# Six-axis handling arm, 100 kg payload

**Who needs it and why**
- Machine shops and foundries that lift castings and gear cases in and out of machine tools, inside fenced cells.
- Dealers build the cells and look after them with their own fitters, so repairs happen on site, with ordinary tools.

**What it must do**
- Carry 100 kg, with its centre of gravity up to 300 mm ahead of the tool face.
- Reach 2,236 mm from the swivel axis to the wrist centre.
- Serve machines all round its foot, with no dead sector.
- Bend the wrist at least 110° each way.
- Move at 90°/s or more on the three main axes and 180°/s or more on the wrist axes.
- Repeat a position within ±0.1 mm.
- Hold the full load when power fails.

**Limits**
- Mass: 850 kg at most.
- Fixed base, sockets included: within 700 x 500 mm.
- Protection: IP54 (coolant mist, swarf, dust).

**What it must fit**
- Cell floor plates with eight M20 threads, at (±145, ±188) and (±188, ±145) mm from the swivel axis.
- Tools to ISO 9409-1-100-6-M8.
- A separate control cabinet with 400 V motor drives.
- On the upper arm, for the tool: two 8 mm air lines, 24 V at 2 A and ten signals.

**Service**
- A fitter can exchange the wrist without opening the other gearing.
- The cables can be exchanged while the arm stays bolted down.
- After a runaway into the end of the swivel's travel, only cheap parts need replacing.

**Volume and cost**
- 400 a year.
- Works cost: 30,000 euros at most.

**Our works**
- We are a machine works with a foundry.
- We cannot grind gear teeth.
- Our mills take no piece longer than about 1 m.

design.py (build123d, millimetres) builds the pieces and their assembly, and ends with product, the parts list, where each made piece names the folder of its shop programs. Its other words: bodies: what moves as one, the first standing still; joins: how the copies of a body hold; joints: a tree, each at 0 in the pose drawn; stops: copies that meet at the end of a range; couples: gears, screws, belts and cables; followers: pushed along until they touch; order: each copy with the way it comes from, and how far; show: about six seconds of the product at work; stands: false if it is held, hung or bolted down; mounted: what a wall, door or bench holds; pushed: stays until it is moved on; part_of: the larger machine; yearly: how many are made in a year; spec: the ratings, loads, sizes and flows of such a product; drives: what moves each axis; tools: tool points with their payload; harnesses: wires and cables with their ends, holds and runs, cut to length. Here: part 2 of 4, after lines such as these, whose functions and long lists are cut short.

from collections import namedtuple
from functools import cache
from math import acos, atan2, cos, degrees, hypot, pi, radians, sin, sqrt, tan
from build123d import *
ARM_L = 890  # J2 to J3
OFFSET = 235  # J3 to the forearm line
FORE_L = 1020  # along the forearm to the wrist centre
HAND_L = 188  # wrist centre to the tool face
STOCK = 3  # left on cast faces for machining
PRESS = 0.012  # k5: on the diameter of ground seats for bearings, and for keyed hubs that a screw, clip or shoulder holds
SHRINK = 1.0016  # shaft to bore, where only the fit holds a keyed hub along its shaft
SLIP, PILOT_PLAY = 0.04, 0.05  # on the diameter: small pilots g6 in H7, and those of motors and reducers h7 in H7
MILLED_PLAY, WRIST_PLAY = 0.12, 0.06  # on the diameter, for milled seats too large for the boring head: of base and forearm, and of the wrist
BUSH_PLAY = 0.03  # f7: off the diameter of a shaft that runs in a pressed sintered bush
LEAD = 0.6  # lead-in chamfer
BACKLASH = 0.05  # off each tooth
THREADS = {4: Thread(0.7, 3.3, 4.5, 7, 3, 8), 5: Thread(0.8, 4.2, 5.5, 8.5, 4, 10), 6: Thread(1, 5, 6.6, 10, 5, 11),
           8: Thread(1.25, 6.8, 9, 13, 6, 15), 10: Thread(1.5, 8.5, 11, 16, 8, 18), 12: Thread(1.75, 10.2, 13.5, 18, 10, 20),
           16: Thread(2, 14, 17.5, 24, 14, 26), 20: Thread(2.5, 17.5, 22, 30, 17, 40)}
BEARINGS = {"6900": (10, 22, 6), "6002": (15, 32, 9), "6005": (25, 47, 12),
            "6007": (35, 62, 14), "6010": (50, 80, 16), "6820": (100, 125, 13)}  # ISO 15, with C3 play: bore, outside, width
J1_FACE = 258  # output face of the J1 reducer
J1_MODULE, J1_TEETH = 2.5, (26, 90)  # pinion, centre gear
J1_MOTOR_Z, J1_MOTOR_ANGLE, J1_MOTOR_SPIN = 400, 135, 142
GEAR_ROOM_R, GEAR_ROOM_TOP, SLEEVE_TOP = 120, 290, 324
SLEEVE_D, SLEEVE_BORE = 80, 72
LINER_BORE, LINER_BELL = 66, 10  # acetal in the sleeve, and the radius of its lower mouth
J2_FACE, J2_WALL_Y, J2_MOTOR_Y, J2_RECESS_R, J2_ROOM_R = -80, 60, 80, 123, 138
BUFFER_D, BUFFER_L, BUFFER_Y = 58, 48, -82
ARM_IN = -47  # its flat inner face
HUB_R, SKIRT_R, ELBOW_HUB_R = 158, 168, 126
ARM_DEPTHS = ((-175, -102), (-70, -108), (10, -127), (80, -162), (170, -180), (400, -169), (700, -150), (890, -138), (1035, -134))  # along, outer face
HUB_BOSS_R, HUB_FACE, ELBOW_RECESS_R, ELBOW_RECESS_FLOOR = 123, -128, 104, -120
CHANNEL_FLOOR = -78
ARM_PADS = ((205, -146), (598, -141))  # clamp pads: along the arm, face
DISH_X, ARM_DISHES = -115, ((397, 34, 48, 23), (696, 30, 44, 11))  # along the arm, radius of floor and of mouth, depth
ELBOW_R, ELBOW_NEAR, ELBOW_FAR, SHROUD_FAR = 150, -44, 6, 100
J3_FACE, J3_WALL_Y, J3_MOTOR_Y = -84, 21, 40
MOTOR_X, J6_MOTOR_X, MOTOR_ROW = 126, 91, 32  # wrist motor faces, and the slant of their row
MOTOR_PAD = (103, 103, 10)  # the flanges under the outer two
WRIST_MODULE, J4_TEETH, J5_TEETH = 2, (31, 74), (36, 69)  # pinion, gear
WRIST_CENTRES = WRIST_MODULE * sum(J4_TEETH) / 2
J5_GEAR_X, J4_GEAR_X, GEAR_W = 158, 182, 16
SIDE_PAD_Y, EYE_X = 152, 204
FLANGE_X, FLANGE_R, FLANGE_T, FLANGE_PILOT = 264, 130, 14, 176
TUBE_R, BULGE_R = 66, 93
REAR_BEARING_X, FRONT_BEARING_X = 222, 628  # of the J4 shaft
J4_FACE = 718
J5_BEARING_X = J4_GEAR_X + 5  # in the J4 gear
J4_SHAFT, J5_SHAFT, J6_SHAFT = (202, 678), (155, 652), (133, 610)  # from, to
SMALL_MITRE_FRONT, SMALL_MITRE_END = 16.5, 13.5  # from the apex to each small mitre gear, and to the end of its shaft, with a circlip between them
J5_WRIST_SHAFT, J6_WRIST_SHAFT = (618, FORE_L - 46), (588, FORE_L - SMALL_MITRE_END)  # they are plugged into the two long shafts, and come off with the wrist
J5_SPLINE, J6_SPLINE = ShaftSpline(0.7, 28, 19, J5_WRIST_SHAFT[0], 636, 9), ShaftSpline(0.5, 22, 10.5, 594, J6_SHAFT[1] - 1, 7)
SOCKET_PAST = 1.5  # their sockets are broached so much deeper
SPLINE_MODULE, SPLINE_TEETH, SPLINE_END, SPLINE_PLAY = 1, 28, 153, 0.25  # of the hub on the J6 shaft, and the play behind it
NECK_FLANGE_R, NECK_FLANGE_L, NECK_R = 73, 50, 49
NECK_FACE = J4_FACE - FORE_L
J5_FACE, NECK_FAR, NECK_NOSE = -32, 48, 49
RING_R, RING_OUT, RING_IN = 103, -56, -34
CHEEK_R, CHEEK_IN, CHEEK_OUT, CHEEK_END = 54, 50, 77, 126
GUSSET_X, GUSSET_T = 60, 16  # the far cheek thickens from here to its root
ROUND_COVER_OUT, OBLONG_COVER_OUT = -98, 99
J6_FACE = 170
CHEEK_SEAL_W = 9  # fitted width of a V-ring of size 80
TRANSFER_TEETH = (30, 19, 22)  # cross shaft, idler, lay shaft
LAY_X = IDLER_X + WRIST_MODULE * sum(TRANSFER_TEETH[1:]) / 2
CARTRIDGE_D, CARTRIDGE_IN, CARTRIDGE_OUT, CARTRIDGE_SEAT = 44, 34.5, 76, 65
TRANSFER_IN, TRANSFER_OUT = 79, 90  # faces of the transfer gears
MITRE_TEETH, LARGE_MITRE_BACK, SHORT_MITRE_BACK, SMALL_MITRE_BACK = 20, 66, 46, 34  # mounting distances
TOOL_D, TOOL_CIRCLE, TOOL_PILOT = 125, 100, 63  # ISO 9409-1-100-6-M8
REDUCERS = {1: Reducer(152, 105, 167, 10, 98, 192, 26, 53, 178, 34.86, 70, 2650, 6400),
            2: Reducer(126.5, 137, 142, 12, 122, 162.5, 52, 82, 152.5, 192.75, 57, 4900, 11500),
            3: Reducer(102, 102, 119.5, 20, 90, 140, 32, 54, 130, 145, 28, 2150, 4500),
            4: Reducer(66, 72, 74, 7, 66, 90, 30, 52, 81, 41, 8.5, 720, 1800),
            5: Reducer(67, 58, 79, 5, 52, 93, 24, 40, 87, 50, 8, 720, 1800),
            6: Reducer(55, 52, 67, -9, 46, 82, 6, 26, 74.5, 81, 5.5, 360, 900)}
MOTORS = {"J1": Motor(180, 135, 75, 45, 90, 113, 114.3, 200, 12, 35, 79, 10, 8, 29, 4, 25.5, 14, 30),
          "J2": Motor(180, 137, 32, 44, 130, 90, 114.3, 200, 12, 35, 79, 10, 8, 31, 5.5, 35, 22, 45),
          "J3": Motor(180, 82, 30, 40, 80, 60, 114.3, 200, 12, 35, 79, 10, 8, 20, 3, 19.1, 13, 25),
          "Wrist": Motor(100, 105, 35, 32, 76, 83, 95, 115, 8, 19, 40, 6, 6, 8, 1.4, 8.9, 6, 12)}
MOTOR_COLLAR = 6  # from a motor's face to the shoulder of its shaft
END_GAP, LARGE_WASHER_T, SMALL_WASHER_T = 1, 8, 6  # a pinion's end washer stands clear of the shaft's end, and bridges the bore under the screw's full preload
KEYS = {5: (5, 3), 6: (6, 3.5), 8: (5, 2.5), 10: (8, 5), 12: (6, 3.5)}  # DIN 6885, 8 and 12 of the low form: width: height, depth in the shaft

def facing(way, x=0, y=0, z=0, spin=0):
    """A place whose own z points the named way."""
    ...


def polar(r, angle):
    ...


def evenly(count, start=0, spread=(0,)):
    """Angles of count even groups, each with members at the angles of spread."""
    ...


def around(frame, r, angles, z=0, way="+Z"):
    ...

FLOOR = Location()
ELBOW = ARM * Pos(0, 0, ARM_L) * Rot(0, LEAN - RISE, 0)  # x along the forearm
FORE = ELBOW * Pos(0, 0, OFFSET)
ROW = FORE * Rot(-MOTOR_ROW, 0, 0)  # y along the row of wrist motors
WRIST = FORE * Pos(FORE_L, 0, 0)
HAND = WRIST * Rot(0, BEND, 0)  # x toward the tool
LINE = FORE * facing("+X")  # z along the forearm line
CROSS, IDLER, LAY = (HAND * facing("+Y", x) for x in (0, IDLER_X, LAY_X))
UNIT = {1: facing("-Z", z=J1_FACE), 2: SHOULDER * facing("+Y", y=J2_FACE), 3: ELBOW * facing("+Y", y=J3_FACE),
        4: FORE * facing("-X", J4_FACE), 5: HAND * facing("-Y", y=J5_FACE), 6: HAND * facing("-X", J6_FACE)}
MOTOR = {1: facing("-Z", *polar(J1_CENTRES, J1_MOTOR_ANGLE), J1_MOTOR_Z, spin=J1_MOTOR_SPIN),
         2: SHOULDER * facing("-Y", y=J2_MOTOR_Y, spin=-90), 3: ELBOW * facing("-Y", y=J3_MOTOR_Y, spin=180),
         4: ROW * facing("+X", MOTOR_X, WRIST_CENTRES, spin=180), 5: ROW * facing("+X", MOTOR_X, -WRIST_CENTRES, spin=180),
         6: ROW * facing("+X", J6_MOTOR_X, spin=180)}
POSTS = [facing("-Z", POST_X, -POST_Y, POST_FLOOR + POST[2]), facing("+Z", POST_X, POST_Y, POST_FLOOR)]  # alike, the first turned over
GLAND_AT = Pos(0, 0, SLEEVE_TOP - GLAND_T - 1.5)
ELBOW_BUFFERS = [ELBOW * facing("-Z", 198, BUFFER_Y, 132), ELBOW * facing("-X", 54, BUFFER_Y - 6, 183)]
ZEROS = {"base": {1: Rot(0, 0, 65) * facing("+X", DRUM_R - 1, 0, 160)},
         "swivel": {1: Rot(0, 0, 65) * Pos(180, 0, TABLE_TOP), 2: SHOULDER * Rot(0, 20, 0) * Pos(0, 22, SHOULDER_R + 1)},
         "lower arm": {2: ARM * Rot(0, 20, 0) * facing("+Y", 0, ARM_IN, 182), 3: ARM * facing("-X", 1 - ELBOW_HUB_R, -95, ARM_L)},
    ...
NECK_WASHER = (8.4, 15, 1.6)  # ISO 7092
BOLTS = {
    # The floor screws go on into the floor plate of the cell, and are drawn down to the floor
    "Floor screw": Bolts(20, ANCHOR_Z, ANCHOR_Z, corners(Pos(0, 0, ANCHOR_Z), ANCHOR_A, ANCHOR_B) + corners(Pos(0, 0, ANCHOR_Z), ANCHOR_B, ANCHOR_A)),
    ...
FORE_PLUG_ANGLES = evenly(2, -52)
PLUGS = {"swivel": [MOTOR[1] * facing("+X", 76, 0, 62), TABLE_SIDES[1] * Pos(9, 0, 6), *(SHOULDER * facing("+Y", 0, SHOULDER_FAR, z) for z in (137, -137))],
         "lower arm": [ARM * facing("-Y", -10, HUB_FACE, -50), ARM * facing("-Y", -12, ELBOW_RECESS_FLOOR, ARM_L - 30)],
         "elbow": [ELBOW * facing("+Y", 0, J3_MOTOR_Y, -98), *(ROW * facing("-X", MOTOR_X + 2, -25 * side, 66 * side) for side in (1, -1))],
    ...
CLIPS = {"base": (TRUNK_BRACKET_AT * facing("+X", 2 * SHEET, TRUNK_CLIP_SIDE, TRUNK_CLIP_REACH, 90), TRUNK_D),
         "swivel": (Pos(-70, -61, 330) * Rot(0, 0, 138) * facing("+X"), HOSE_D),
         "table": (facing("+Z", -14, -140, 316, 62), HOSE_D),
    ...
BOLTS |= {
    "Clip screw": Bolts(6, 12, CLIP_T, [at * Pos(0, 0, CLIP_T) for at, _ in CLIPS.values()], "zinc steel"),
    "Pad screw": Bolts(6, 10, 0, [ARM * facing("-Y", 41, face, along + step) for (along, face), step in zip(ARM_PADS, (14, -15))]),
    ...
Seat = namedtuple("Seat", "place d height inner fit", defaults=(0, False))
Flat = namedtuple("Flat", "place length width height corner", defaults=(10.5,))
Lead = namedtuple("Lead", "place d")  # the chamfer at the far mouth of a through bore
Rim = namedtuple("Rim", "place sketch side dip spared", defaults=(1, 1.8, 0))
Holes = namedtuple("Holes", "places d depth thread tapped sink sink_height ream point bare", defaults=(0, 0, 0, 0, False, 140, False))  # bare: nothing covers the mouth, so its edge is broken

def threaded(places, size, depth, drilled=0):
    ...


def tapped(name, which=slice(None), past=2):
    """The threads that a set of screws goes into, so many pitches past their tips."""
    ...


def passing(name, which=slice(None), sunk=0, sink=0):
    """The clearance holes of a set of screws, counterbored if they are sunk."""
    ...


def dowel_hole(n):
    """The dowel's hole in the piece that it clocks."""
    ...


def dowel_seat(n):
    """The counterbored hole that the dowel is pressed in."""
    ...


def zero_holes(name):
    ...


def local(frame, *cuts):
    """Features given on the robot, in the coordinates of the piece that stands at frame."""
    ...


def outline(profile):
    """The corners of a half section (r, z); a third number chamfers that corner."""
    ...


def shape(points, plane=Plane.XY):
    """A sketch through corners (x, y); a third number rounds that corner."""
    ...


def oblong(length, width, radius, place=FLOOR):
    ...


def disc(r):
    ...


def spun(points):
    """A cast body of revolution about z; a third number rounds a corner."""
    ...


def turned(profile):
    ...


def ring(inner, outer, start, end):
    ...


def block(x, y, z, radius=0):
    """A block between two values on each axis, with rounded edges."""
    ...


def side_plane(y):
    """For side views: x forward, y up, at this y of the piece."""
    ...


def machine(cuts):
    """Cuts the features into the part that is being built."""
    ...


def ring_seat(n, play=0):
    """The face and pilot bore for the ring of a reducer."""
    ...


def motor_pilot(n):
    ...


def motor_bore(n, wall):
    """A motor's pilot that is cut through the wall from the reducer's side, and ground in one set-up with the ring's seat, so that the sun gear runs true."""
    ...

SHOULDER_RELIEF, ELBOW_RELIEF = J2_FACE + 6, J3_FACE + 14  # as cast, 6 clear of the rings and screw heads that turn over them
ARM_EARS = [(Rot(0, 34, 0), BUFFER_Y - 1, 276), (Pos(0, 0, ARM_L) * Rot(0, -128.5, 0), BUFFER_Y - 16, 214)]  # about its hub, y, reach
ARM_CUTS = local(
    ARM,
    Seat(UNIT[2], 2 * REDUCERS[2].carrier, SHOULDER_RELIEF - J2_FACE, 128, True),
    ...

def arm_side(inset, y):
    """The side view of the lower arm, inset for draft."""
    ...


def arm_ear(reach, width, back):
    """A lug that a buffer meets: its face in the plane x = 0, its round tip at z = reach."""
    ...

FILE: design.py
@cache
def arm_outside():
    with BuildSketch(Plane.YZ.offset(-200)) as depth:
        with BuildLine():
            crown = Spline(*((y, along) for along, y in ARM_DEPTHS))
            Polyline(crown @ 0, (0, ARM_DEPTHS[0][0]), (0, ARM_DEPTHS[-1][0]), crown @ 1)
        make_face()
    with BuildPart() as channel:
        loft([shape([(-half - 16, 60), (half + 16, 60), (half, 300, 400), (half, 700, 400), (half + 20, 850), (-half - 20, 850), (-half, 700, 400), (-half, 300, 400)], side_plane(y))
              for half, y in ((68, CHANNEL_FLOOR + 5), (78, -200))], ruled=True)
        extrude(shape([(-88, 50), (-88, 138, 30), (CHANNEL_FLOOR, 164, 30), (CHANNEL_FLOOR, 500, 200), (-144, 669, 100), (-131, 870), (-210, 870), (-210, 50)],
                      Plane.YZ.offset(-120)), 240, dir=(1, 0, 0), mode=Mode.INTERSECT)
        add(facing("-Y", z=ARM_L, spin=90) * spun([(0, 120), (123, 120), (111, 160), (111, 220), (0, 220)]), mode=Mode.SUBTRACT)  # the rim round the elbow's screws
    with BuildPart() as arm:
        loft([arm_side(0, ARM_IN), arm_side(3, -195)], ruled=True)
        extrude(depth.sketch, 400, dir=(1, 0, 0), mode=Mode.INTERSECT)
        fillet(arm.edges().filter_by(lambda e: max(v.Y for v in e.vertices()) < -100), 11)
        add(facing("+Y", spin=-90) * spun([(0, ARM_IN - 22), (HUB_R - 3, ARM_IN - 22), (SKIRT_R - 0.2, ARM_IN - 5, 6), (SKIRT_R, ARM_IN), (0, ARM_IN)]))  # skirt over the ring's screws
        add(channel.part, mode=Mode.SUBTRACT)
        add(facing("-Y", spin=-90) * spun([(0, 118), (HUB_BOSS_R + 9, 118, 4), (HUB_BOSS_R + 12, 200), (0, 200)]), mode=Mode.SUBTRACT)
        add(facing("-Y", spin=-90) * spun([(0, -CHANNEL_FLOOR), (HUB_BOSS_R + 3, -CHANNEL_FLOOR), (HUB_BOSS_R - 2, STOCK - HUB_FACE), (70, STOCK - HUB_FACE), (68, -HUB_FACE), (0, -HUB_FACE)]))
        floor = -ELBOW_RECESS_FLOOR
        add(facing("-Y", z=ARM_L) * spun([(0, floor), (58, floor), (60, floor + STOCK), (ELBOW_RECESS_R - 2, floor + STOCK), (ELBOW_RECESS_R + 6, 165), (0, 165)]), mode=Mode.SUBTRACT)
        for along, face in ARM_PADS:
            loft([oblong(68 + draft, 60 + 2 * draft, 8, facing("-Y", 54 - draft / 2, y, along)) for y, draft in ((face, 0), (CHANNEL_FLOOR + 8, 3))], ruled=True)
        add([at * Pos(0, y) * arm_ear(reach, 58, 64) for at, y, reach in ARM_EARS])
    return arm.part


def arm_rooms():
    """The pockets behind the end of the channel and the lower pad, the cup over the J2 reducer, the relief for the J3 reducer and the two dishes."""
    with BuildPart() as pocket:
        extrude(shape([(-20, 440), (-120, 693, 100), (-120, 830), (-20, 830)], Plane.YZ), 88, both=True)
        fillet(pocket.edges().filter_by(Plane.YZ).filter_by(lambda e: e.center().Y < -30 and e.center().Z < 820), 12)
        add(facing("-Y", z=ARM_L) * ring(0, 120, 0, 120), mode=Mode.SUBTRACT)
    return [pocket.part, block((44, 92), (-122, -20), (ARM_PADS[0][0] - 20, ARM_PADS[0][0] + 18), 10),
            facing("+Y") * spun([(0, J2_FACE - 24), (64, J2_FACE - 24, 6), (68, SHOULDER_RELIEF), (147, SHOULDER_RELIEF, 3), (151, ARM_IN + 1), (0, ARM_IN + 1)]),
            facing("+Y", z=ARM_L) * spun([(0, J3_FACE - 14), (55, J3_FACE - 14, 6), (58, ELBOW_RELIEF), (145, ELBOW_RELIEF, 3), (149, ARM_IN + 1), (0, ARM_IN + 1)]),
            *(facing("+Y", DISH_X, 0, along, spin=180) * spun([(0, ARM_IN - depth), (floor, ARM_IN - depth, 8), (mouth, ARM_IN + 1), (0, ARM_IN + 1)]) for along, floor, mouth, depth in ARM_DISHES)]


def arm_casting():
    with BuildPart() as arm:
        add(arm_outside())
        for room in arm_rooms():
            add(room, mode=Mode.SUBTRACT)
    return arm.part


def make_lower_arm():
    with BuildPart() as arm:
        add(arm_casting())
        machine(ARM_CUTS)
    return arm.part


# ================================================================ elbow housing
ELBOW_CUTS = local(
    ELBOW,
    Seat(UNIT[3] * facing("-Z", z=REDUCERS[3].back), 2 * REDUCERS[3].flange + 2, J3_FACE + REDUCERS[3].back - ELBOW_NEAR, 200),
    ring_seat(3),
    tapped("J3 ring screw"),
    Seat(MOTOR[3] * facing("-Z"), 244, STOCK, 70),
    *motor_bore(3, J3_MOTOR_Y - J3_WALL_Y),
    tapped("Motor screw", slice(8, 12), 4),
    Seat(LINE * Pos(0, 0, FLANGE_X), 2 * FLANGE_R + 10, STOCK, 150),
    Seat(LINE * Pos(0, 0, FLANGE_X - 9), FLANGE_PILOT, 9, 120, True),
    Rim(LINE * Pos(0, 0, FLANGE_X), disc(FLANGE_R)),
    tapped("Forearm screw"),
    dowel_seat(7),
    *(Flat(MOTOR[n] * facing("-Z"), 108, 108, STOCK) for n in (6, 4, 5)),
    *(Rim(ROW * facing("-X", MOTOR_X, side * WRIST_CENTRES, spin=90 - 90 * side), oblong(*MOTOR_PAD), spared=22) for side in (1, -1)),
    *(motor_pilot(n) for n in (4, 5, 6)),
    tapped("Wrist motor screw"),
    threaded(ELBOW_BUFFERS, 10, 22),
    threaded([ELBOW * facing("-Y", 198, BUFFER_Y - 38, 143)], 6, 10),  # in the side of the front lug
    threaded([ELBOW * facing("-Y", x, ELBOW_NEAR - 36, 154) for x in (120, 138)], 4, 8),  # in the web between the lugs
    threaded(PLUGS["elbow"], 10, 13, 26),
    Holes([FORE * facing("+X", EYE_X + 16, y, 160) for y in (-58, 58)], 6.8, 17),  # for the user's cable clamps
    tapped("Bracket screw"),
    threaded([CLIPS["eye"][0]], 6, 18),
    zero_holes("elbow"),
)


@cache
def elbow_casting():
    line, row = (ELBOW.inverse() * frame for frame in (LINE, ROW))
    front = [polar(ELBOW_R, -44), (186, -18, 150), (222, 58, 160), (222, 190)]
    with BuildSketch(side_plane(ELBOW_NEAR)) as cheek:
        Circle(ELBOW_R)
        add(shape([(0, 0), *front, (MOTOR_X + 4, 190), (MOTOR_X + 4, ELBOW_R, 12), (0, ELBOW_R)]))
    with BuildPart() as shroud:
        extrude(shape([(166, -40.1), *front[1:], (206, 190), (206, 62, 140), (173, -9, 60), (154, -29, 3)], side_plane(ELBOW_FAR - 8)), SHROUD_FAR - ELBOW_FAR + 8, dir=(0, 1, 0))
        extrude(shape([(-10, -42), (SHROUD_FAR, -42, 22), (SHROUD_FAR - 2, 200), (-10, 200)], Plane.YZ), 300, dir=(1, 0, 0), mode=Mode.INTERSECT)
    with BuildPart() as elbow:
        extrude(cheek.sketch, ELBOW_FAR - ELBOW_NEAR, dir=(0, 1, 0))
        add(shroud.part)
        add(facing("+Y") * spun([(0, 0), (138, 0), (119, J3_MOTOR_Y + STOCK), (0, J3_MOTOR_Y + STOCK)]))
        add(line * spun([(0, MOTOR_X + 2), (104, MOTOR_X + 2, 16), (110, 222, 20), (FLANGE_R, 238, 6), (FLANGE_R, FLANGE_X + STOCK), (0, FLANGE_X + STOCK)]))
        for side in (-1, 1):  # pinion housings and motor flanges
            at = row * facing("+X", 0, side * WRIST_CENTRES)
            add(at * spun([(0, MOTOR_X + 8), (55, MOTOR_X + 8), (53, 218, 16), (0, 218)]))
            extrude(oblong(*MOTOR_PAD, at * Pos(0, 0, MOTOR_X - STOCK)), 24)
            add(block((166, 234), sorted((side * 80, side * SIDE_PAD_Y)), (OFFSET - 37, OFFSET + 37), 4))
        extrude(oblong(102, 102, 10, row * facing("+X", J6_MOTOR_X - STOCK)), 50)
        eye = Plane.YZ.offset(EYE_X).shift_origin((EYE_X, 0, OFFSET))
        extrude(shape([(-84, 60), (84, 60), (76, 168, 10), (52, 196, 10), (-52, 196, 10), (-76, 168, 10)], eye), 16)
        extrude(shape([(-42, 128, 8), (42, 128, 8), (36, 176, 14), (-36, 176, 14)], eye), 16, mode=Mode.SUBTRACT)
        front_lug, rear_lug = (ELBOW.inverse() * p for p in ELBOW_BUFFERS)
        add(front_lug * spun([(0, 0), (37, 0, 4), (38, -16, 12), (27, -40, 30), (27, -70), (0, -70)]))
        add(block((160, 220), (BUFFER_Y, ELBOW_NEAR + 10), (133, 190), 4))
        add(rear_lug * spun([(0, 0), (37, 0, 4), (37, -10, 10), (28, -30, 30), (22, -100), (0, -100)]))
        extrude(shape([(56, 152), (70, 136), (150, 150), (150, 172), (56, 172)], side_plane(ELBOW_NEAR + 8)), 44, dir=(0, -1, 0))
        # the rooms
        add(facing("+Y") * spun([(0, ELBOW_NEAR - 1), (108, ELBOW_NEAR - 1), (106, J3_WALL_Y, 2), (45, J3_WALL_Y), (45, 50), (0, 50)]), mode=Mode.SUBTRACT)
        add(line * spun([(0, 80), (30, 80), (30, MOTOR_X + 25), (93, MOTOR_X + 25, 8), (96, 230, 10), (83, 244, 4), (83, 280), (0, 280)]), mode=Mode.SUBTRACT)
        extrude(shape([(150, 22, 8), (180, 22, 8), (198, 70, 40), (198, 120, 8), (104, 120, 6), (136, 72, 100)], side_plane(ELBOW_NEAR + 18)),
                ELBOW_FAR - ELBOW_NEAR - 17, dir=(0, 1, 0), mode=Mode.SUBTRACT)
        for side in (-1, 1):
            add(block((178, 222), sorted((side * 70, side * (SIDE_PAD_Y - 26))), (OFFSET - 25, OFFSET + 25), 8), mode=Mode.SUBTRACT)
            add(row * facing("+X", 0, side * WRIST_CENTRES) * spun([(0, MOTOR_X - 5), (41.5, MOTOR_X - 5), (41.5, 205, 4), (0, 205)]), mode=Mode.SUBTRACT)
    return elbow.part


def make_elbow_housing():
    with BuildPart() as elbow:
        add(elbow_casting())
        machine(ELBOW_CUTS)
    return elbow.part


# ================================================================ forearm, z along its line
FORE_END = J4_FACE - REDUCERS[4].back
FORE_SKIN = [(96, FLANGE_X + FLANGE_T), (TUBE_R + 1, FLANGE_X + 32, 45), (TUBE_R, 545, 70), (BULGE_R - 1, 612, 60), (BULGE_R, FORE_END)]
FORE_ROOM = [(22, 612), (52, 590, 12), (TUBE_R - 12, 540), (TUBE_R - 12, 300, 20), (25, 262)]
FORE_FRONT = [(REDUCERS[4].ring, FORE_END, LEAD), (REDUCERS[4].ring, FORE_END - 15), (69, FORE_END - 15), (69, FRONT_BEARING_X + 15),
              (31, FRONT_BEARING_X + 15, LEAD), (31, FRONT_BEARING_X), (26, FRONT_BEARING_X, LEAD), (26, FRONT_BEARING_X - 9), (22, FRONT_BEARING_X - 9)]
FORE_REAR = [(25, REAR_BEARING_X + 14), (31, REAR_BEARING_X + 14), (31, REAR_BEARING_X, LEAD), (42, REAR_BEARING_X, 1), (46, FLANGE_X - 8),
             ((FLANGE_PILOT - MILLED_PLAY) / 2, FLANGE_X - 8, LEAD), ((FLANGE_PILOT - MILLED_PLAY) / 2, FLANGE_X), (FLANGE_R, FLANGE_X, 1), (FLANGE_R, FLANGE_X + FLANGE_T, 1)]
FORE_PAD = facing("-Y", 0, -93, 606)
FOREARM_CUTS = local(LINE, passing("Forearm screw"), tapped("J4 ring screw"), threaded(PLUGS["forearm"], 10, 13, 39)._replace(point=118), dowel_hole(7), zero_holes("forearm")) + [
    threaded([FORE_PAD * Pos(x, y) for x in (-20, 0, 20) for y in (-9, 9)], 5, 10),
    Holes(around(FLOOR, 60, FORE_PLUG_ANGLES, FRONT_BEARING_X + 15), 6, 27),  # grease ways
]


def forearm_bosses():
    return [block((-29, 29), (-93, -62), (588, 624), 3), *(LINE.inverse() * at * spun([(0, 0), (11, 0, 2), (14, -22), (0, -22)]) for at in PLUGS["forearm"])]


def make_forearm():
    with BuildPart() as forearm:
        add(spun(outline([FORE_ROOM[-1], *FORE_REAR, FORE_SKIN[0]])[1:-1] + FORE_SKIN + outline([FORE_SKIN[-1], *FORE_FRONT])[1:] + FORE_ROOM))
        add(forearm_bosses())
        machine(FOREARM_CUTS)
    return forearm.part


# ================================================================ wrist neck and fork
NECK_WINDOW, NECK_BEARING_X = 82, NECK_FACE + 10
FRICTION_T, FRICTION_R = 0.1, (51, 65)  # the shim between J4 carrier and neck: a narrow ring, so that the screws press its diamonds into both faces
NECK_WASHERS = [p * Pos(0, 0, -NECK_WASHER[2]) for p in BOLTS["J4 carrier screw"].places]
NECK_CUTS = local(
    WRIST,
    Seat(UNIT[4] * Pos(0, 0, 6), 2 * NECK_FLANGE_R + 8, STOCK, 30),
    Seat(UNIT[4] * Pos(0, 0, -FRICTION_T), 2 * REDUCERS[4].carrier + WRIST_PLAY, 6 + FRICTION_T, 30, True),
    Rim(UNIT[4] * Pos(0, 0, 6), disc(NECK_FLANGE_R)),
    Seat(WRIST * facing("-X", NECK_BEARING_X + 12), 47, 22, 0, True),
    Seat(WRIST * facing("+X", NECK_NOSE), 56, 22),
    Seat(WRIST * facing("+X", -LARGE_MITRE_BACK - 12), 47, NECK_NOSE + LARGE_MITRE_BACK + 12, 0, True),
    Holes(NECK_WASHERS, 10, NECK_FLANGE_L - 7.5, sink=NECK_WASHER[1] + 0.5, sink_height=2),
    Seat(WRIST * facing("-Y", y=J5_FACE), 144, STOCK, 60),
    Seat(WRIST * facing("-Y", y=J5_FACE + 5), NECK_WINDOW, 5, 0, True),
    tapped("J5 carrier screw", past=4),
    Seat(WRIST * facing("+Y", y=NECK_FAR), 92, STOCK),
    Seat(WRIST * facing("+Y", y=CHEEK_IN - CHEEK_SEAL_W), 122, NECK_FAR - CHEEK_IN + CHEEK_SEAL_W, 80),
    Rim(WRIST * facing("+Y", y=CHEEK_IN - CHEEK_SEAL_W, spin=-90), disc(NECK_R + 0.1), spared=8),  # with its draft
    Seat(WRIST * facing("+Y", y=CARTRIDGE_IN - 1), CARTRIDGE_D, NECK_FAR - CARTRIDGE_IN + 1, 0, True),
    tapped("Trunnion screw"),
    dowel_hole(4),
    dowel_hole(5),
    threaded(PLUGS["neck"], 10, 15),
    zero_holes("neck"),
)
NECK_ROWS = ((NECK_FACE + 40, 50, 50), (-200, 48.5, 48.5), (-150, 47, 47), (-100, 46, 41), (-50, 45, 39), (-5, 44, 42))  # along, half width, half height


@cache
def neck_casting():
    with BuildPart() as neck:
        for x, half_width, half_height in NECK_ROWS:
            with BuildSketch(Plane.YZ.offset(x)):
                Ellipse(half_width + 0.2, half_height)
        loft()
        extrude(shape([(20, J5_FACE + 1), (-142, J5_FACE + 1, 30), (-185, -54), (20, -54)]), 60, both=True, mode=Mode.SUBTRACT)  # the fork passes here
        add(facing("+X") * spun([(0, NECK_FACE - 6 - STOCK), (NECK_FLANGE_R, NECK_FACE - 6 - STOCK), (NECK_FLANGE_R, NECK_FACE + NECK_FLANGE_L, 4), (0, NECK_FACE + NECK_FLANGE_L)]))
        add(facing("+Y") * spun([(0, J5_FACE - STOCK), (68, J5_FACE - STOCK), (68, -13, 3), (NECK_R + 1, -13, 1), (NECK_R, 44, 3), (42, 44), (42, NECK_FAR + STOCK), (0, NECK_FAR + STOCK)]))
        add(facing("+X") * ring(0, 27.5, 0, NECK_NOSE + STOCK))
        add(WRIST.inverse() * ZEROS["neck"][4] * block((-12, 12), (-14, 14), (-6, 0), 2))
        with BuildSketch(Plane(WRIST.inverse() * UNIT[4]).offset(-NECK_FLANGE_L)):  # a pocket for each pair of screws
            with PolarLocations(59.2, 6, 30):
                SlotCenterToCenter(18.5, 17, rotation=90)
        extrude(amount=6.5, mode=Mode.SUBTRACT)
        # the rooms
        add(facing("+Y") * spun([(0, J5_FACE - 5), (38, J5_FACE - 5), (38, 35, 3), (18, 35), (18, 60), (0, 60)]), mode=Mode.SUBTRACT)
        add(facing("+X") * spun([(0, NECK_FACE - 20), (20, NECK_FACE - 20), (20, NECK_FACE + 32), (36, NECK_FACE + 60, 10), (35, -195, 20), (21, -140, 20),
                                 (20, -48), (34.5, -31, 3), (34.5, -12), (20, -6), (20, 60), (0, 60)]), mode=Mode.SUBTRACT)
    return neck.part


def make_wrist_neck():
    with BuildPart() as neck:
        add(neck_casting())
        machine(NECK_CUTS)
    return neck.part


def cheek_side(inset, y):
    """The oblong outline of the far cheek and its cover."""
    r = CHEEK_R - inset
    with BuildSketch(side_plane(y)) as side:
        with BuildLine():
            ThreePointArc((0, r), (-r, 0), (0, -r))
            FilletPolyline((0, -r), (CHEEK_END - inset, -r), (CHEEK_END - inset, r), (0, r), radius=34 - inset)
        make_face()
    return side.sketch


def lobed(r, lobe_r, width, angles, z=0):
    """A disc with lugs for screws."""
    with BuildSketch(Plane.XY.offset(z)) as plan:
        for angle in angles:
            Rectangle(2 * lobe_r + 2, width, rotation=angle)
        Circle(lobe_r, mode=Mode.INTERSECT)
        Circle(r)
    return plan.sketch


FORK_END, FORK_END_R = J6_FACE - REDUCERS[6].back, 75
FORK_LUGS = (REDUCERS[6].flange, 46, (45, 135))  # under the screws of the J6 reducer: radius, width, angles
FORK_CUTS = local(
    HAND,
    Seat(HAND * facing("-Y", y=RING_OUT), 2 * REDUCERS[5].flange + 10, STOCK, 130),
    Seat(HAND * facing("-Y", y=RING_IN + 1), 2 * REDUCERS[5].ring + WRIST_PLAY, RING_IN + 1 - RING_OUT, 110, True),
    tapped("Round cover screw"),
    Flat(CROSS * Pos((CHEEK_END - CHEEK_R) / 2, 0, CHEEK_OUT), CHEEK_END + CHEEK_R + 16, 2 * CHEEK_R + 12, STOCK),
    Rim(CROSS * Pos(0, 0, CHEEK_OUT), Plane.XZ.to_local_coords(cheek_side(0, 0))),
    Seat(CROSS * Pos(0, 0, CARTRIDGE_OUT - 16), BEARINGS["6010"][1], CHEEK_OUT - CARTRIDGE_OUT + 16, 0, True),
    Seat(CROSS * Pos(0, 0, CHEEK_IN - 1), 76.5, 11),
    Seat(CROSS * facing("-Z", z=CHEEK_IN), 2 * CHEEK_R, STOCK, 66),  # the track of the V-ring
    Seat(LAY * Pos(0, 0, CARTRIDGE_SEAT), 64, CHEEK_OUT - CARTRIDGE_SEAT),
    Seat(LAY * Pos(0, 0, 10), CARTRIDGE_D, CARTRIDGE_SEAT - 10, 0, True),
    Holes([IDLER * Pos(0, 0, CHEEK_OUT)], 10, 20, ream=True),
    tapped("Cartridge screw"),
    tapped("Oblong cover screw"),
    Seat(HAND * facing("+X", FORK_END), 180, STOCK, 100),
    Rim(HAND * facing("+X", FORK_END), lobed(FORK_END_R, *FORK_LUGS)),
    ring_seat(6, WRIST_PLAY),
    tapped("J6 ring screw"),
    threaded(PLUGS["fork"][:1], 10, 13, 46),
    threaded(PLUGS["fork"][1:], 10, 13),
    zero_holes("fork"),
)


@cache
def fork_casting():
    with BuildSketch(side_plane(RING_OUT)) as plate:
        with BuildLine():
            ThreePointArc((0, RING_R), (-RING_R, 0), (0, -RING_R))
            FilletPolyline((0, -RING_R), (66, -RING_R), (124, -62), radius=50)
            Line((124, -62), (124, 62))
            FilletPolyline((124, 62), (66, RING_R), (0, RING_R), radius=50)
        make_face()
    with BuildPart() as gusset:
        extrude(shape([(GUSSET_X, CHEEK_IN), (CHEEK_END, CHEEK_IN - GUSSET_T), (CHEEK_END, CHEEK_IN)]), CHEEK_R, both=True)
        extrude(cheek_side(0, CHEEK_IN), GUSSET_T, dir=(0, -1, 0), mode=Mode.INTERSECT)
    with BuildPart() as fork:
        extrude(plate.sketch, RING_IN - RING_OUT, dir=(0, 1, 0))
        fillet(fork.edges().filter_by(Plane.XZ), 4)
        add(facing("-Y") * ring(0, REDUCERS[5].flange + 2, -RING_OUT - 1, STOCK - RING_OUT))
        extrude(cheek_side(0, CHEEK_IN), CHEEK_OUT + STOCK - CHEEK_IN, dir=(0, 1, 0))
        add(gusset.part)
        add(facing("+X") * spun([(0, 80), (30, 80, 6), (33, 100, 6), (56, 104, 6), (FORK_END_R, 122, 8), (FORK_END_R, FORK_END + STOCK), (0, FORK_END + STOCK)]))
        extrude(facing("+X") * lobed(70, *FORK_LUGS, 124), FORK_END + STOCK - 124, dir=(1, 0, 0))
        add(HAND.inverse() * PLUGS["fork"][0] * spun([(0, 0), (9, 0, 2), (11, -18), (0, -18)]))
        add(facing("+Y") * ring(0, CHEEK_R - 2, CHEEK_IN - STOCK, CHEEK_IN + 1))
        add([HAND.inverse() * ZEROS["fork"][n] * block((-x, x), (-8, 8), (-9, 0), 2) for n, x in ((5, 15), (6, 8))])
        add(facing("+Y", LAY_X) * spun([(0, -4), (29, -4, 10), (30, CHEEK_IN + 1), (0, CHEEK_IN + 1)]))
        # the rooms
        bore = REDUCERS[5].ring  # it runs out in a cast bevel
        add(facing("-Y") * spun([(0, -RING_IN - 1), (bore + 2, -RING_IN - 1), (bore - STOCK, STOCK + 1 - RING_IN), (bore - STOCK, 70), (0, 70)]), mode=Mode.SUBTRACT)
        add(facing("+Y") * ring(0, 35, CHEEK_IN - STOCK - 1, 90), mode=Mode.SUBTRACT)
        add(facing("+Y", LAY_X) * ring(0, CARTRIDGE_D / 2 - STOCK, 8, 90), mode=Mode.SUBTRACT)
        add(facing("+X") * spun([(0, 90), (24, 90, 4), (24.5, 115), (58, 115, 2), (59, 160), (0, 160)]), mode=Mode.SUBTRACT)
    return fork.part


def make_wrist_fork():
    with BuildPart() as fork:
        add(fork_casting())
        machine(FORK_CUTS)
    return fork.part


COVER_TOP = J5_FACE - ROUND_COVER_OUT
ROUND_COVER = [(0, REDUCERS[5].length + 1), (70, REDUCERS[5].length + 1), (70, REDUCERS[5].end + 1), (REDUCERS[5].ring, REDUCERS[5].end + 1), (REDUCERS[5].ring, REDUCERS[5].back, LEAD),
               (REDUCERS[5].flange, REDUCERS[5].back), (REDUCERS[5].flange, COVER_TOP, 4), (0, COVER_TOP)]
ROUND_COVER_CUTS = local(UNIT[5], passing("Round cover screw", sunk=6), threaded(PLUGS["round cover"], 10, 11))


def make_round_cover():
    with BuildPart() as cover:
        add(turned(ROUND_COVER))
        machine(ROUND_COVER_CUTS)
    return cover.part


OBLONG_COVER_CUTS = local(
    HAND,
    Flat(CROSS * facing("-Z", (CHEEK_END - CHEEK_R) / 2, 0, CHEEK_OUT), CHEEK_END + CHEEK_R + 12, 2 * CHEEK_R + 12, STOCK),
    *(Seat(at * facing("-Z", z=OBLONG_COVER_OUT - 5), WRIST_MODULE * (teeth + 4.5), OBLONG_COVER_OUT - 5 - CHEEK_OUT) for at, teeth in zip((CROSS, LAY, IDLER), (30, 22, 19))),
    passing("Oblong cover screw", sunk=8),
    threaded(PLUGS["oblong cover"], 10, 8),
)


@cache
def oblong_cover_casting():
    with BuildPart() as cover:
        loft([cheek_side(0, CHEEK_OUT - STOCK), cheek_side(1, OBLONG_COVER_OUT)], ruled=True)
        fillet(cover.faces().sort_by(Axis.Y)[-1].edges(), 6)
    return cover.part


def make_oblong_cover():
    with BuildPart() as cover:
        add(oblong_cover_casting())
        machine(OBLONG_COVER_CUTS)
    return cover.part


def involute(module, teeth, r):
    """Half the angle of a 20 degree tooth at radius r, in degrees."""
    base = module * teeth / 2 * cos(radians(20))
    roll = acos(min(base / r, 1))
    return degrees((pi / 2 - BACKLASH / module) / teeth + tan(radians(20)) - radians(20) - tan(roll) + roll)


def cut_teeth(module, teeth, start, end):
    """Cuts the gaps of a spur gear that has a tooth on +x."""
    pitch = module * teeth / 2
    root, tip = pitch - 1.25 * module, pitch + 1.1 * module
    foot = max(pitch * cos(radians(20)), root + 0.3 * module)
    flank = [polar(r, 180 / teeth - involute(module, teeth, r)) for r in (foot, pitch, tip)]
    corner = polar(root, 0.75 * (180 / teeth - involute(module, teeth, foot)))
    with BuildSketch() as gap:
        with BuildLine():
            Polyline((corner[0], 0), corner, flank[0])
            ThreePointArc(*flank)
            Line(flank[2], (tip + 1, 0))
            mirror(about=Plane.XZ)
        make_face()
    with BuildPart() as cutter:
        extrude(Pos(0, 0, start) * gap.sketch, end - start, dir=(0, 0, 1))
    with PolarLocations(0, teeth, 180 / teeth):
        add(cutter.part, mode=Mode.SUBTRACT)


def spline_section(module, teeth, play=SLIP / 2):
    """The corners of a splined socket, with this play on each flank."""
    pitch = module * teeth / 2
    flank = [(r, involute(module, teeth, r) + degrees(play / pitch)) for r in (pitch + module * k for k in (-0.6, 0, 0.6, 1.2))]
    return [polar(r, a + side * half) for a in evenly(teeth) for side in (-1, 1) for r, half in flank[::-side]]


def cut_socket(module, teeth, start, end, **fit):
    extrude(shape(spline_section(module, teeth, **fit), Plane.XY.offset(start)), end - start, dir=(0, 0, 1), mode=Mode.SUBTRACT)


def keyway_reach(d, width):
    return d / 2 - KEYS[width][1] + KEYS[width][0] + 0.2


def cut_keyway(d, width, start, end):
    add(block((0, keyway_reach(d, width)), (-width / 2, width / 2), (start, end)), mode=Mode.SUBTRACT)


Keyseat = namedtuple("Keyseat", "d width length z")  # on the shaft's +x side


def key_place(seat):
    return facing("+X", seat.d / 2 - KEYS[seat.width][1], 0, seat.z)


@cache
def make_key(width, length):
    with BuildPart() as key:
        with BuildSketch():
            SlotOverall(length, width)
        extrude(amount=KEYS[width][0])
    return key.part


def keyed_shaft(profile, *seats):
    with BuildPart() as shaft:
        add(turned(profile))
        add([key_place(s) * make_key(s.width, s.length) for s in seats], mode=Mode.SUBTRACT)
    return shaft.part


# blank: half section; face: from and to of the teeth; bore: diameter, from, to
Gear = namedtuple("Gear", "blank module teeth face bore key")


def gear(g):
    with BuildPart() as wheel:
        add(turned(g.blank))
        cut_teeth(g.module, g.teeth, *g.face)
        if g.key:
            cut_keyway(g.bore[0], g.key, *g.bore[1:])
    return wheel.part


def tip_radius(module, teeth):
    return module * (teeth + 2) / 2


def pinion(motor, module, teeth, face, hub_r, recess_r):
    """A keyed sleeve that slides on the motor's shaft, toothed at its far end; the end screw clamps it against the shaft's shoulder."""
    r, tip, seat = motor.shaft / 2, tip_radius(module, teeth), motor.reach + END_GAP
    blank = [(r, MOTOR_COLLAR, LEAD), (hub_r, MOTOR_COLLAR, LEAD), (hub_r, face[0]), (tip, face[0], LEAD), (tip, face[1], LEAD), (recess_r, face[1], LEAD), (recess_r, seat), (r, seat)]
    return Gear(blank, module, teeth, face, (motor.shaft, MOTOR_COLLAR, seat), motor.key)

def transfer_gear(teeth):
    tip = tip_radius(WRIST_MODULE, teeth)
    blank = [(7.5, CARTRIDGE_OUT + 0.5, LEAD), (13, CARTRIDGE_OUT + 0.5), (13, TRANSFER_IN), (tip, TRANSFER_IN, LEAD), (tip, TRANSFER_OUT, LEAD), (7.5, TRANSFER_OUT)]
    return Gear(blank, WRIST_MODULE, teeth, (TRANSFER_IN, TRANSFER_OUT), (15, CARTRIDGE_OUT + 0.5, TRANSFER_OUT), 5)


J1_PINION = pinion(MOTORS["J1"], J1_MODULE, J1_TEETH[0], (J1_MOTOR_Z - GEAR_ROOM_TOP + 1, J1_MOTOR_Z - J1_FACE - 11), 27, 22)
J4_PINION = pinion(MOTORS["Wrist"], WRIST_MODULE, J4_TEETH[0], (J4_GEAR_X - MOTOR_X - 1, J4_GEAR_X + GEAR_W - MOTOR_X + 1), 19, 14)
J5_PINION = pinion(MOTORS["Wrist"], WRIST_MODULE, J5_TEETH[0], (J5_GEAR_X - MOTOR_X - 1, J5_GEAR_X + GEAR_W - MOTOR_X + 1), 19, 14)
CENTRE_TIP, J4_TIP, J5_TIP, IDLER_TIP = (tip_radius(*g) for g in ((J1_MODULE, J1_TEETH[1]), (WRIST_MODULE, J4_TEETH[1]), (WRIST_MODULE, J5_TEETH[1]), (WRIST_MODULE, TRANSFER_TEETH[1])))
CENTRE_H = GEAR_ROOM_TOP - J1_FACE - 1
CENTRE_FACE = (11, CENTRE_H - 3)
CENTRE_GEAR = Gear([(50, 0, LEAD), (54, 0), (54, 1), (62, 1), (62, CENTRE_FACE[0]), *((CENTRE_TIP, z, LEAD) for z in CENTRE_FACE), (54, CENTRE_FACE[1]), (54, CENTRE_H), (50, CENTRE_H)],
                   J1_MODULE, J1_TEETH[1], CENTRE_FACE, (100, 0, CENTRE_H), 12)
BORE_CLIPS = {32: (33, 1.2, 1.3, 29), 47: (49.5, 1.75, 1.85, 41)}  # a slim snap ring and DIN 472: groove, thickness, groove width, inside


def bore_groove(d, z, toward, tight=0):
    """The corners of a groove in a bore that starts at z, and goes on toward +z (1) or -z (-1)."""
    floor, _, width, _ = BORE_CLIPS[d]
    return [((d - tight) / 2, z), (floor / 2, z), (floor / 2, z + toward * width), ((d - tight) / 2, z + toward * width)]


J5_BEARING_END = J5_BEARING_X + BEARINGS["6005"][2]  # this bearing locates the J5 shaft: it lies between the floor of its seat and a circlip
J4_BORE = round((35 + PRESS) / SHRINK, 3)
J4_GEAR = Gear([(23.5, J4_GEAR_X, LEAD), (J4_TIP, J4_GEAR_X, LEAD), (J4_TIP, J4_GEAR_X + GEAR_W, LEAD), (40, J4_GEAR_X + GEAR_W), (28, J4_GEAR_X + 28), (28, REAR_BEARING_X - 1), (21.5, REAR_BEARING_X - 1),
                (21.5, REAR_BEARING_X), (J4_BORE / 2, REAR_BEARING_X, LEAD), (J4_BORE / 2, J4_SHAFT[0] - 1), (21.5, J4_SHAFT[0] - 1), (21.5, J5_BEARING_END), (23.5, J5_BEARING_END),
                *bore_groove(47, J5_BEARING_X, -1)],
               WRIST_MODULE, J4_TEETH[1], (J4_GEAR_X, J4_GEAR_X + GEAR_W), (J4_BORE, J4_SHAFT[0] - 1, REAR_BEARING_X), 8)
J5_GEAR = Gear([(12.5, J5_GEAR_X), (J5_TIP, J5_GEAR_X, LEAD), (J5_TIP, J5_GEAR_X + GEAR_W, LEAD), (22, J5_GEAR_X + GEAR_W), (22, J4_GEAR_X - 1.5, LEAD),
                (16.5, J4_GEAR_X - 1.5), (16.5, J5_BEARING_X - 0.5), (12.5, J5_BEARING_X - 0.5, LEAD)],
               WRIST_MODULE, J5_TEETH[1], (J5_GEAR_X, J5_GEAR_X + GEAR_W), (25, J5_GEAR_X, J5_BEARING_X - 0.5), 8)
CROSS_GEAR, LAY_GEAR = transfer_gear(TRANSFER_TEETH[0]), transfer_gear(TRANSFER_TEETH[2])
# A rib in the idler's bore lies between the outer rings of its two bearings, and locates it both ways; a shim as thick lies between the inner rings.
IDLER_IN, IDLER_OUT = TRANSFER_IN - 1, TRANSFER_OUT + 1
IDLER_BORE, IDLER_RIB_R, IDLER_RIB = BEARINGS["6900"][1] - PRESS, 10, (IDLER_IN + BEARINGS["6900"][2], IDLER_OUT - BEARINGS["6900"][2])
IDLER_GEAR = Gear([(IDLER_BORE / 2, IDLER_IN, LEAD), (IDLER_TIP, IDLER_IN, LEAD), (IDLER_TIP, IDLER_OUT, LEAD), (IDLER_BORE / 2, IDLER_OUT, LEAD),
                   (IDLER_BORE / 2, IDLER_RIB[1]), (IDLER_RIB_R, IDLER_RIB[1]), (IDLER_RIB_R, IDLER_RIB[0]), (IDLER_BORE / 2, IDLER_RIB[0])],
                  WRIST_MODULE, TRANSFER_TEETH[1], (IDLER_IN, IDLER_OUT), (IDLER_BORE, IDLER_IN, IDLER_RIB[0]), 0)


def make_j1_pinion():
    return gear(J1_PINION)


def make_centre_gear():
    return gear(CENTRE_GEAR)


def make_j4_pinion():
    return gear(J4_PINION)


def make_j4_gear():
    return gear(J4_GEAR)


def make_j5_pinion():
    return gear(J5_PINION)


def make_j5_gear():
    return gear(J5_GEAR)


def make_cross_gear():
    return gear(CROSS_GEAR)


def make_idler_gear():
    return gear(IDLER_GEAR)


def make_lay_gear():
    return gear(LAY_GEAR)


CIRCLIPS = {10: (9.6, 1, 1.1), 15: (14.3, 1, 1.1), 25: (23.9, 1.2, 1.3), 35: (33, 1.5, 1.6)}  # DIN 471: groove, thickness, groove width
R15, R25, R35 = ((d + PRESS) / 2 for d in (15, 25, 35))
R10, PIN_ROOT_R = (10 + PRESS / 2) / 2, 5.015


def groove(d, z, over=PRESS):
    """The corners of a circlip groove that starts at z."""
    floor, _, width = CIRCLIPS[d]
    return [((d + over) / 2, z), (floor / 2, z), (floor / 2, z + width), ((d + over) / 2, z + width)]


def spline_blank(s, play=0):
    """The corners of a shaft's spline and of its neck; the play comes off tips that must pass a bush."""
    tip = tip_radius(s.module, s.teeth)
    neck = round(tip - 2.3 * s.module, 2)
    return [(tip - play / 2, s.start, LEAD), (tip - play / 2, s.end), (neck, s.end), (neck, s.end + s.neck)]


J4_KEYS = [Keyseat(35, 8, 16, z) for z in (J4_SHAFT[0] + 10.5, J4_SHAFT[1] - 18)]
J5_KEYS = [Keyseat(25, 8, 16, z) for z in (J5_GEAR_X + 12, J5_WRIST_SHAFT[1] - 11)]
J6_KEYS = [Keyseat(15, 5, 14, z) for z in (J6_SHAFT[0] + 10, FORE_L - 25.5)]
CROSS_KEYS = [Keyseat(15, 5, 14, 25.5), Keyseat(15, 5, 12, TRANSFER_OUT - 7)]
# A slim lip seal in the front end of each hollow shaft runs on the shaft inside it: one backs up the seal of the J4 carrier, the other keeps the grease in the wrist. Shaft, seat, width.
J4_BORE_SEAL, J5_BORE_SEAL, SEAL_SUNK = (25, 32, 4), (12, 18, 3), 0.5
# The seal in the J4 carrier runs on the input gear, and keeps the reducer closed while the wrist is off. Its sizes, and the floor of its seat from the output face
J4_CARRIER_SEAL, J4_CARRIER_SEAT = (38, 48, 4), 28


def seal_seat(seal, end, bore):
    _, seat, width = seal
    return [(seat / 2, end, 0.3), (seat / 2, end - width - SEAL_SUNK), (bore / 2, end - width - SEAL_SUNK)]


# The forearm's two bearings locate the J4 shaft: the gear's hub lies against the rear one, and a circlip, with end play for the warm forearm, before the front one
J4_GROOVE = FRONT_BEARING_X + BEARINGS["6007"][2] + 0.3
J4_TUBE = [(14, J4_SHAFT[0]), (R35, J4_SHAFT[0], 1), (R35, REAR_BEARING_X + 14), (20, REAR_BEARING_X + 14), (20, FRONT_BEARING_X - 12), (R35, FRONT_BEARING_X - 12),
           *groove(35, J4_GROOVE), (R35, J4_SHAFT[1], LEAD), *seal_seat(J4_BORE_SEAL, J4_SHAFT[1], 28)]
# Two circlips hold gear and bearing on the J5 shaft. Its front end is a splined socket, centred on the pilot of the wrist's shaft.
J5_GROOVES = [J5_GEAR_X - CIRCLIPS[25][2], J5_BEARING_END]
J5_BORE, J5_PILOT = 17, 22  # honed tube
J5_STEPS = [(2 * R25, J5_SHAFT[0], J5_BEARING_END + 5), (25 - SLIP, J5_BEARING_END + 5, J5_SHAFT[1])]  # diameter, from, to
J5_MOUTH, J6_MOUTH = Pos(0, 0, J5_SHAFT[1]), Pos(0, 0, J6_SHAFT[1])
J5_SOCKET = [Holes([J5_MOUTH], J5_SPLINE.bore, J5_SHAFT[1] - J5_SPLINE.start + 7, point=118),
             Holes([J5_MOUTH], J5_PILOT, J5_SHAFT[1] - J5_SPLINE.end - 1, ream=True, point=118), Lead(J5_MOUTH, J5_PILOT)]
# The J6 shaft only carries torque. It lies between the nose of the wrist's shaft and the floor of the coupling, which is set on the motor's shaft for 0.6 of end play.
J6_STEPS = [(15 - SLIP / 2, *J6_SHAFT)]
J6_SOCKET = [Holes([J6_MOUTH], J6_SPLINE.bore, J6_SHAFT[1] - J6_WRIST_SHAFT[0] - 0.5, point=118), Lead(J6_MOUTH, J6_SPLINE.bore + 1)]
SPLINE_BORE, SPLINE_TIP, SPLINE_FACE = round(J6_STEPS[0][0] / SHRINK, 3), tip_radius(SPLINE_MODULE, SPLINE_TEETH), (J6_SHAFT[0], SPLINE_END)
SPLINE_HUB = Gear([(SPLINE_BORE / 2, J6_SHAFT[0]), *((SPLINE_TIP, z, LEAD) for z in SPLINE_FACE), (SPLINE_BORE / 2, SPLINE_END, LEAD)],
                  SPLINE_MODULE, SPLINE_TEETH, SPLINE_FACE, (SPLINE_BORE, *SPLINE_FACE), 5)
STEADY_X = sum(J6_SHAFT) // 2  # a bush in the J5 shaft steadies the J6 shaft at 3000 rpm, and centres it while the wrist is off


def stepped(bore, steps):
    outside = [(d / 2, z) for d, *ends in steps for z in ends]
    return [(bore / 2, outside[0][1]), (*outside[0], 0.3), *outside[1:-1], (*outside[-1], 0.3), (bore / 2, outside[-1][1])]


J5_TUBE, J6_ROD = stepped(J5_BORE, J5_STEPS), stepped(0, J6_STEPS)
# The neck's two bearings locate the J5 wrist shaft, with 0.2 of end play at its circlip. A bush in its rear end carries the J6 wrist shaft.
J5_SEAT, J5_WRIST_GROOVE = FORE_L - LARGE_MITRE_BACK - BEARINGS["6005"][2], FORE_L + NECK_BEARING_X - CIRCLIPS[25][2] - 0.1
J5_WRIST_D, J5_WRIST_BORE, J5_WRIST_SHOULDER, WRIST_BUSH = 30, 14, FORE_L + NECK_BEARING_X + 13, (12, 15, 12)
PILOT_R, PILOT_START, PILOT_END = (J5_PILOT - SLIP) / 2, J5_SPLINE.end + J5_SPLINE.neck, J5_SHAFT[1] + 1
J5_WRIST_TUBE = [(WRIST_BUSH[1] / 2, J5_SPLINE.start, 0.3), *spline_blank(J5_SPLINE), (PILOT_R, PILOT_START, 0.4), (PILOT_R, PILOT_END),
                 (R25, PILOT_END, 1), *groove(25, J5_WRIST_GROOVE), (R25, J5_WRIST_SHOULDER), *((J5_WRIST_D / 2, z) for z in (J5_WRIST_SHOULDER, J5_SEAT)), (R25, J5_SEAT), (R25, J5_WRIST_SHAFT[1], LEAD),
                 *seal_seat(J5_BORE_SEAL, J5_WRIST_SHAFT[1], J5_WRIST_BORE), *((d / 2, J5_SPLINE.start + WRIST_BUSH[2]) for d in (J5_WRIST_BORE, WRIST_BUSH[1]))]
# The J6 wrist shaft is located both ways by its front bearing: a collar and a circlip hold inner ring, shim and mitre gear, a shoulder and a snap ring the outer ring.
J6_SEAT, J6_WRIST_R = FORE_L - CARTRIDGE_IN - BEARINGS["6002"][2], (WRIST_BUSH[0] - BUSH_PLAY) / 2
J6_COLLAR = J5_WRIST_SHAFT[1] + 1
J6_NOSE_R, CENTRE_DEPTH = spline_blank(J6_SPLINE)[-1][0], 4.5  # its nose leads it into the socket, and has a 60 degree centre hole
J6_WRIST_ROD = [(0, J6_WRIST_SHAFT[0] + CENTRE_DEPTH), (CENTRE_DEPTH * tan(radians(30)), J6_WRIST_SHAFT[0]), (J6_NOSE_R, J6_WRIST_SHAFT[0], 1), (J6_NOSE_R, J6_SPLINE.start),
                *spline_blank(J6_SPLINE, BUSH_PLAY), (J6_WRIST_R, J6_SPLINE.end + J6_SPLINE.neck), (J6_WRIST_R, J6_COLLAR), (9.5, J6_COLLAR), (9.5, J6_SEAT),
                (R15, J6_SEAT), *groove(15, FORE_L - SMALL_MITRE_FRONT), (R15, J6_WRIST_SHAFT[1], LEAD), (0, J6_WRIST_SHAFT[1])]
CROSS_SHAFT = [(0, SMALL_MITRE_END), (R15, SMALL_MITRE_END, LEAD), *groove(15, SMALL_MITRE_FRONT - CIRCLIPS[15][2]),
               (R15, CARTRIDGE_IN + 9), (9.5, CARTRIDGE_IN + 9), (9.5, CARTRIDGE_OUT - 9), (R15, CARTRIDGE_OUT - 9),
               *groove(15, TRANSFER_OUT), (R15, TRANSFER_OUT + 3, LEAD), (0, TRANSFER_OUT + 3)]
IDLER_PIN = [(0, CHEEK_OUT - 17), (PIN_ROOT_R, CHEEK_OUT - 17, LEAD), (PIN_ROOT_R, CHEEK_OUT), (6.8, CHEEK_OUT), (6.8, IDLER_IN), (R10, IDLER_IN),
             *groove(10, IDLER_OUT, PRESS / 2), (R10, IDLER_OUT + 2.3, LEAD), (0, IDLER_OUT + 2.3)]
CARTRIDGE_R = (CARTRIDGE_D - SLIP) / 2
CARTRIDGE_BORE = [(16, CARTRIDGE_OUT, LEAD), (16, CARTRIDGE_OUT - 9), (14, CARTRIDGE_OUT - 9), (14, CARTRIDGE_IN + 9), (16, CARTRIDGE_IN + 9), (16, CARTRIDGE_IN, LEAD)]
TRUNNION = [(CARTRIDGE_R, CARTRIDGE_IN, LEAD), (CARTRIDGE_R, NECK_FAR), (37.75, NECK_FAR), (37.75, NECK_FAR + 6), (28.25, NECK_FAR + 6), (28.25, CARTRIDGE_OUT - 16),
            ((50 + PRESS) / 2, CARTRIDGE_OUT - 16), ((50 + PRESS) / 2, CARTRIDGE_OUT, LEAD), *CARTRIDGE_BORE]
CARTRIDGE = [(CARTRIDGE_R, CARTRIDGE_IN, LEAD), (CARTRIDGE_R, CARTRIDGE_SEAT), (31.5, CARTRIDGE_SEAT), (31.5, CARTRIDGE_SEAT + 6), (21, CARTRIDGE_SEAT + 6), (21, CARTRIDGE_OUT, LEAD), *CARTRIDGE_BORE]
TRUNNION_AT = WRIST * facing("+Y")
TRUNNION_CUTS = local(TRUNNION_AT, passing("Trunnion screw"))
CARTRIDGE_CUTS = local(LAY, passing("Cartridge screw"))
SLEEVE_END, SLEEVE_FOOT, SLEEVE_R = J1_FACE - SLEEVE_TOP, REDUCERS[1].length, (SLEEVE_D - 2 * SLIP) / 2
CORD, CORD_GROOVE = 2.5, (2, 3.3)  # O-rings, and depth and width of their grooves
SLEEVE_RINGS = (SLEEVE_END + 9, SLEEVE_FOOT - 10)


def cord_groove(r, z):
    deep, wide = CORD_GROOVE
    return [(r, z - wide / 2), (r - deep, z - wide / 2), (r - deep, z + wide / 2), (r, z + wide / 2)]


SLEEVE = [(SLEEVE_BORE / 2, SLEEVE_END, 1.5), (SLEEVE_R, SLEEVE_END, 1), *(p for z in SLEEVE_RINGS for p in cord_groove(SLEEVE_R, z)),
          (SLEEVE_R, SLEEVE_FOOT), (58, SLEEVE_FOOT), (58, SLEEVE_FOOT + 6, LEAD), (SLEEVE_BORE / 2, SLEEVE_FOOT + 6, 3)]
SLEEVE_CUTS = local(UNIT[1], passing("Sleeve screw"), tapped("Liner screw", past=4))
# The liner's flange has through holes for the heads of the sleeve's screws, and its upper end carries the gland.
LINER_R, LINER_END, LINER_SEAT = SLEEVE_BORE / 2 - 0.25, J1_FACE - GLAND_AT.position.Z, SLEEVE_FOOT + 6
LINER = [(LINER_BORE / 2, LINER_END), (LINER_R, LINER_END, 1), (LINER_R, LINER_SEAT), (60, LINER_SEAT), (60, LINER_SEAT + LINER_BELL, 3), (LINER_BORE / 2, LINER_SEAT + LINER_BELL, LINER_BELL)]
LINER_CUTS = local(UNIT[1], passing("Liner screw", sunk=5), Holes([p * Pos(0, 0, LINER_BELL) for p in BOLTS["Sleeve screw"].places], THREADS[6].sink, LINER_BELL + 0.5))
TOOL_FACE = J6_FACE - HAND_L
TOOL_FLANGE = [(0, TOOL_FACE + 6), (TOOL_PILOT / 2, TOOL_FACE + 6), (TOOL_PILOT / 2, TOOL_FACE, 1), (TOOL_D / 2, TOOL_FACE, 1), (TOOL_D / 2, 0, LEAD), (33 - SLIP / 2, 0), (33 - SLIP / 2, 5, LEAD), (0, 5)]
TOOL_FLANGE_CUTS = local(UNIT[6], passing("Tool flange screw", slice(6), 9.5), passing("Tool flange screw", slice(6, 12), 10.5), dowel_hole(6)) + [
    threaded(around(FLOOR, TOOL_CIRCLE / 2, evenly(6, 30), TOOL_FACE, "-Z"), 8, 12),
    Holes(around(FLOOR, TOOL_CIRCLE / 2, [0], TOOL_FACE, "-Z"), 8, 10, ream=True),
]


def drilled(profile, cuts):
    with BuildPart() as piece:
        add(turned(profile))
        machine(cuts)
    return piece.part


def make_j4_shaft():
    return keyed_shaft(J4_TUBE, *J4_KEYS)


def make_j5_shaft():
    floor, _, width = CIRCLIPS[25]
    with BuildPart() as shaft:
        add(keyed_shaft(J5_TUBE, J5_KEYS[0]))
        add([ring(floor / 2, 13, z, z + width) for z in J5_GROOVES], mode=Mode.SUBTRACT)
        machine(J5_SOCKET)
        cut_socket(J5_SPLINE.module, J5_SPLINE.teeth, J5_SPLINE.start - SOCKET_PAST, J5_SHAFT[1])
    return shaft.part


def make_j6_shaft():
    with BuildPart() as shaft:
        add(keyed_shaft(J6_ROD, J6_KEYS[0]))
        machine(J6_SOCKET)
        cut_socket(J6_SPLINE.module, J6_SPLINE.teeth, J6_SPLINE.start - SOCKET_PAST, J6_SHAFT[1])
    return shaft.part


def splined_shaft(profile, key, s):
    with BuildPart() as shaft:
        add(keyed_shaft(profile, key))
        cut_teeth(s.module, s.teeth, s.start, s.end)
    return shaft.part


def make_j5_wrist_shaft():
    return splined_shaft(J5_WRIST_TUBE, J5_KEYS[1], J5_SPLINE)


def make_j6_wrist_shaft():
    return splined_shaft(J6_WRIST_ROD, J6_KEYS[1], J6_SPLINE)


def make_spline_hub():
    return gear(SPLINE_HUB)


@cache
def make_cross_shaft():
    return keyed_shaft(CROSS_SHAFT, *CROSS_KEYS)


def make_idler_pin():
    return turned(IDLER_PIN)


def make_trunnion():
    return drilled(TRUNNION, TRUNNION_CUTS)


def make_cartridge():
    return drilled(CARTRIDGE, CARTRIDGE_CUTS)


def make_cable_sleeve():
    return drilled(SLEEVE, SLEEVE_CUTS)


def make_sleeve_liner():
    with BuildPart() as liner:
        add(spun(LINER))
        machine(LINER_CUTS)
    return liner.part


def make_tool_flange():
    return drilled(TOOL_FLANGE, TOOL_FLANGE_CUTS)


# ================================================================ J1 stop
# With 100 kg at full reach, 300 mm ahead of the tool face, and 140 degrees a second, arm and rotor carry 4.1 kJ. The block swings the dog aside, which meets a pad with J1 at 181.5 degrees.
# The pad folds at about 172 kN over 26 mm and so takes 4.5 kJ, by 193 degrees; block and posts bear 200 kN. Pad, dog and screws are renewed after a blow.
POST_CUTS = local(POSTS[1], passing("Post screw", slice(2, 4)), tapped("Stop pad screw", slice(1, 2)))
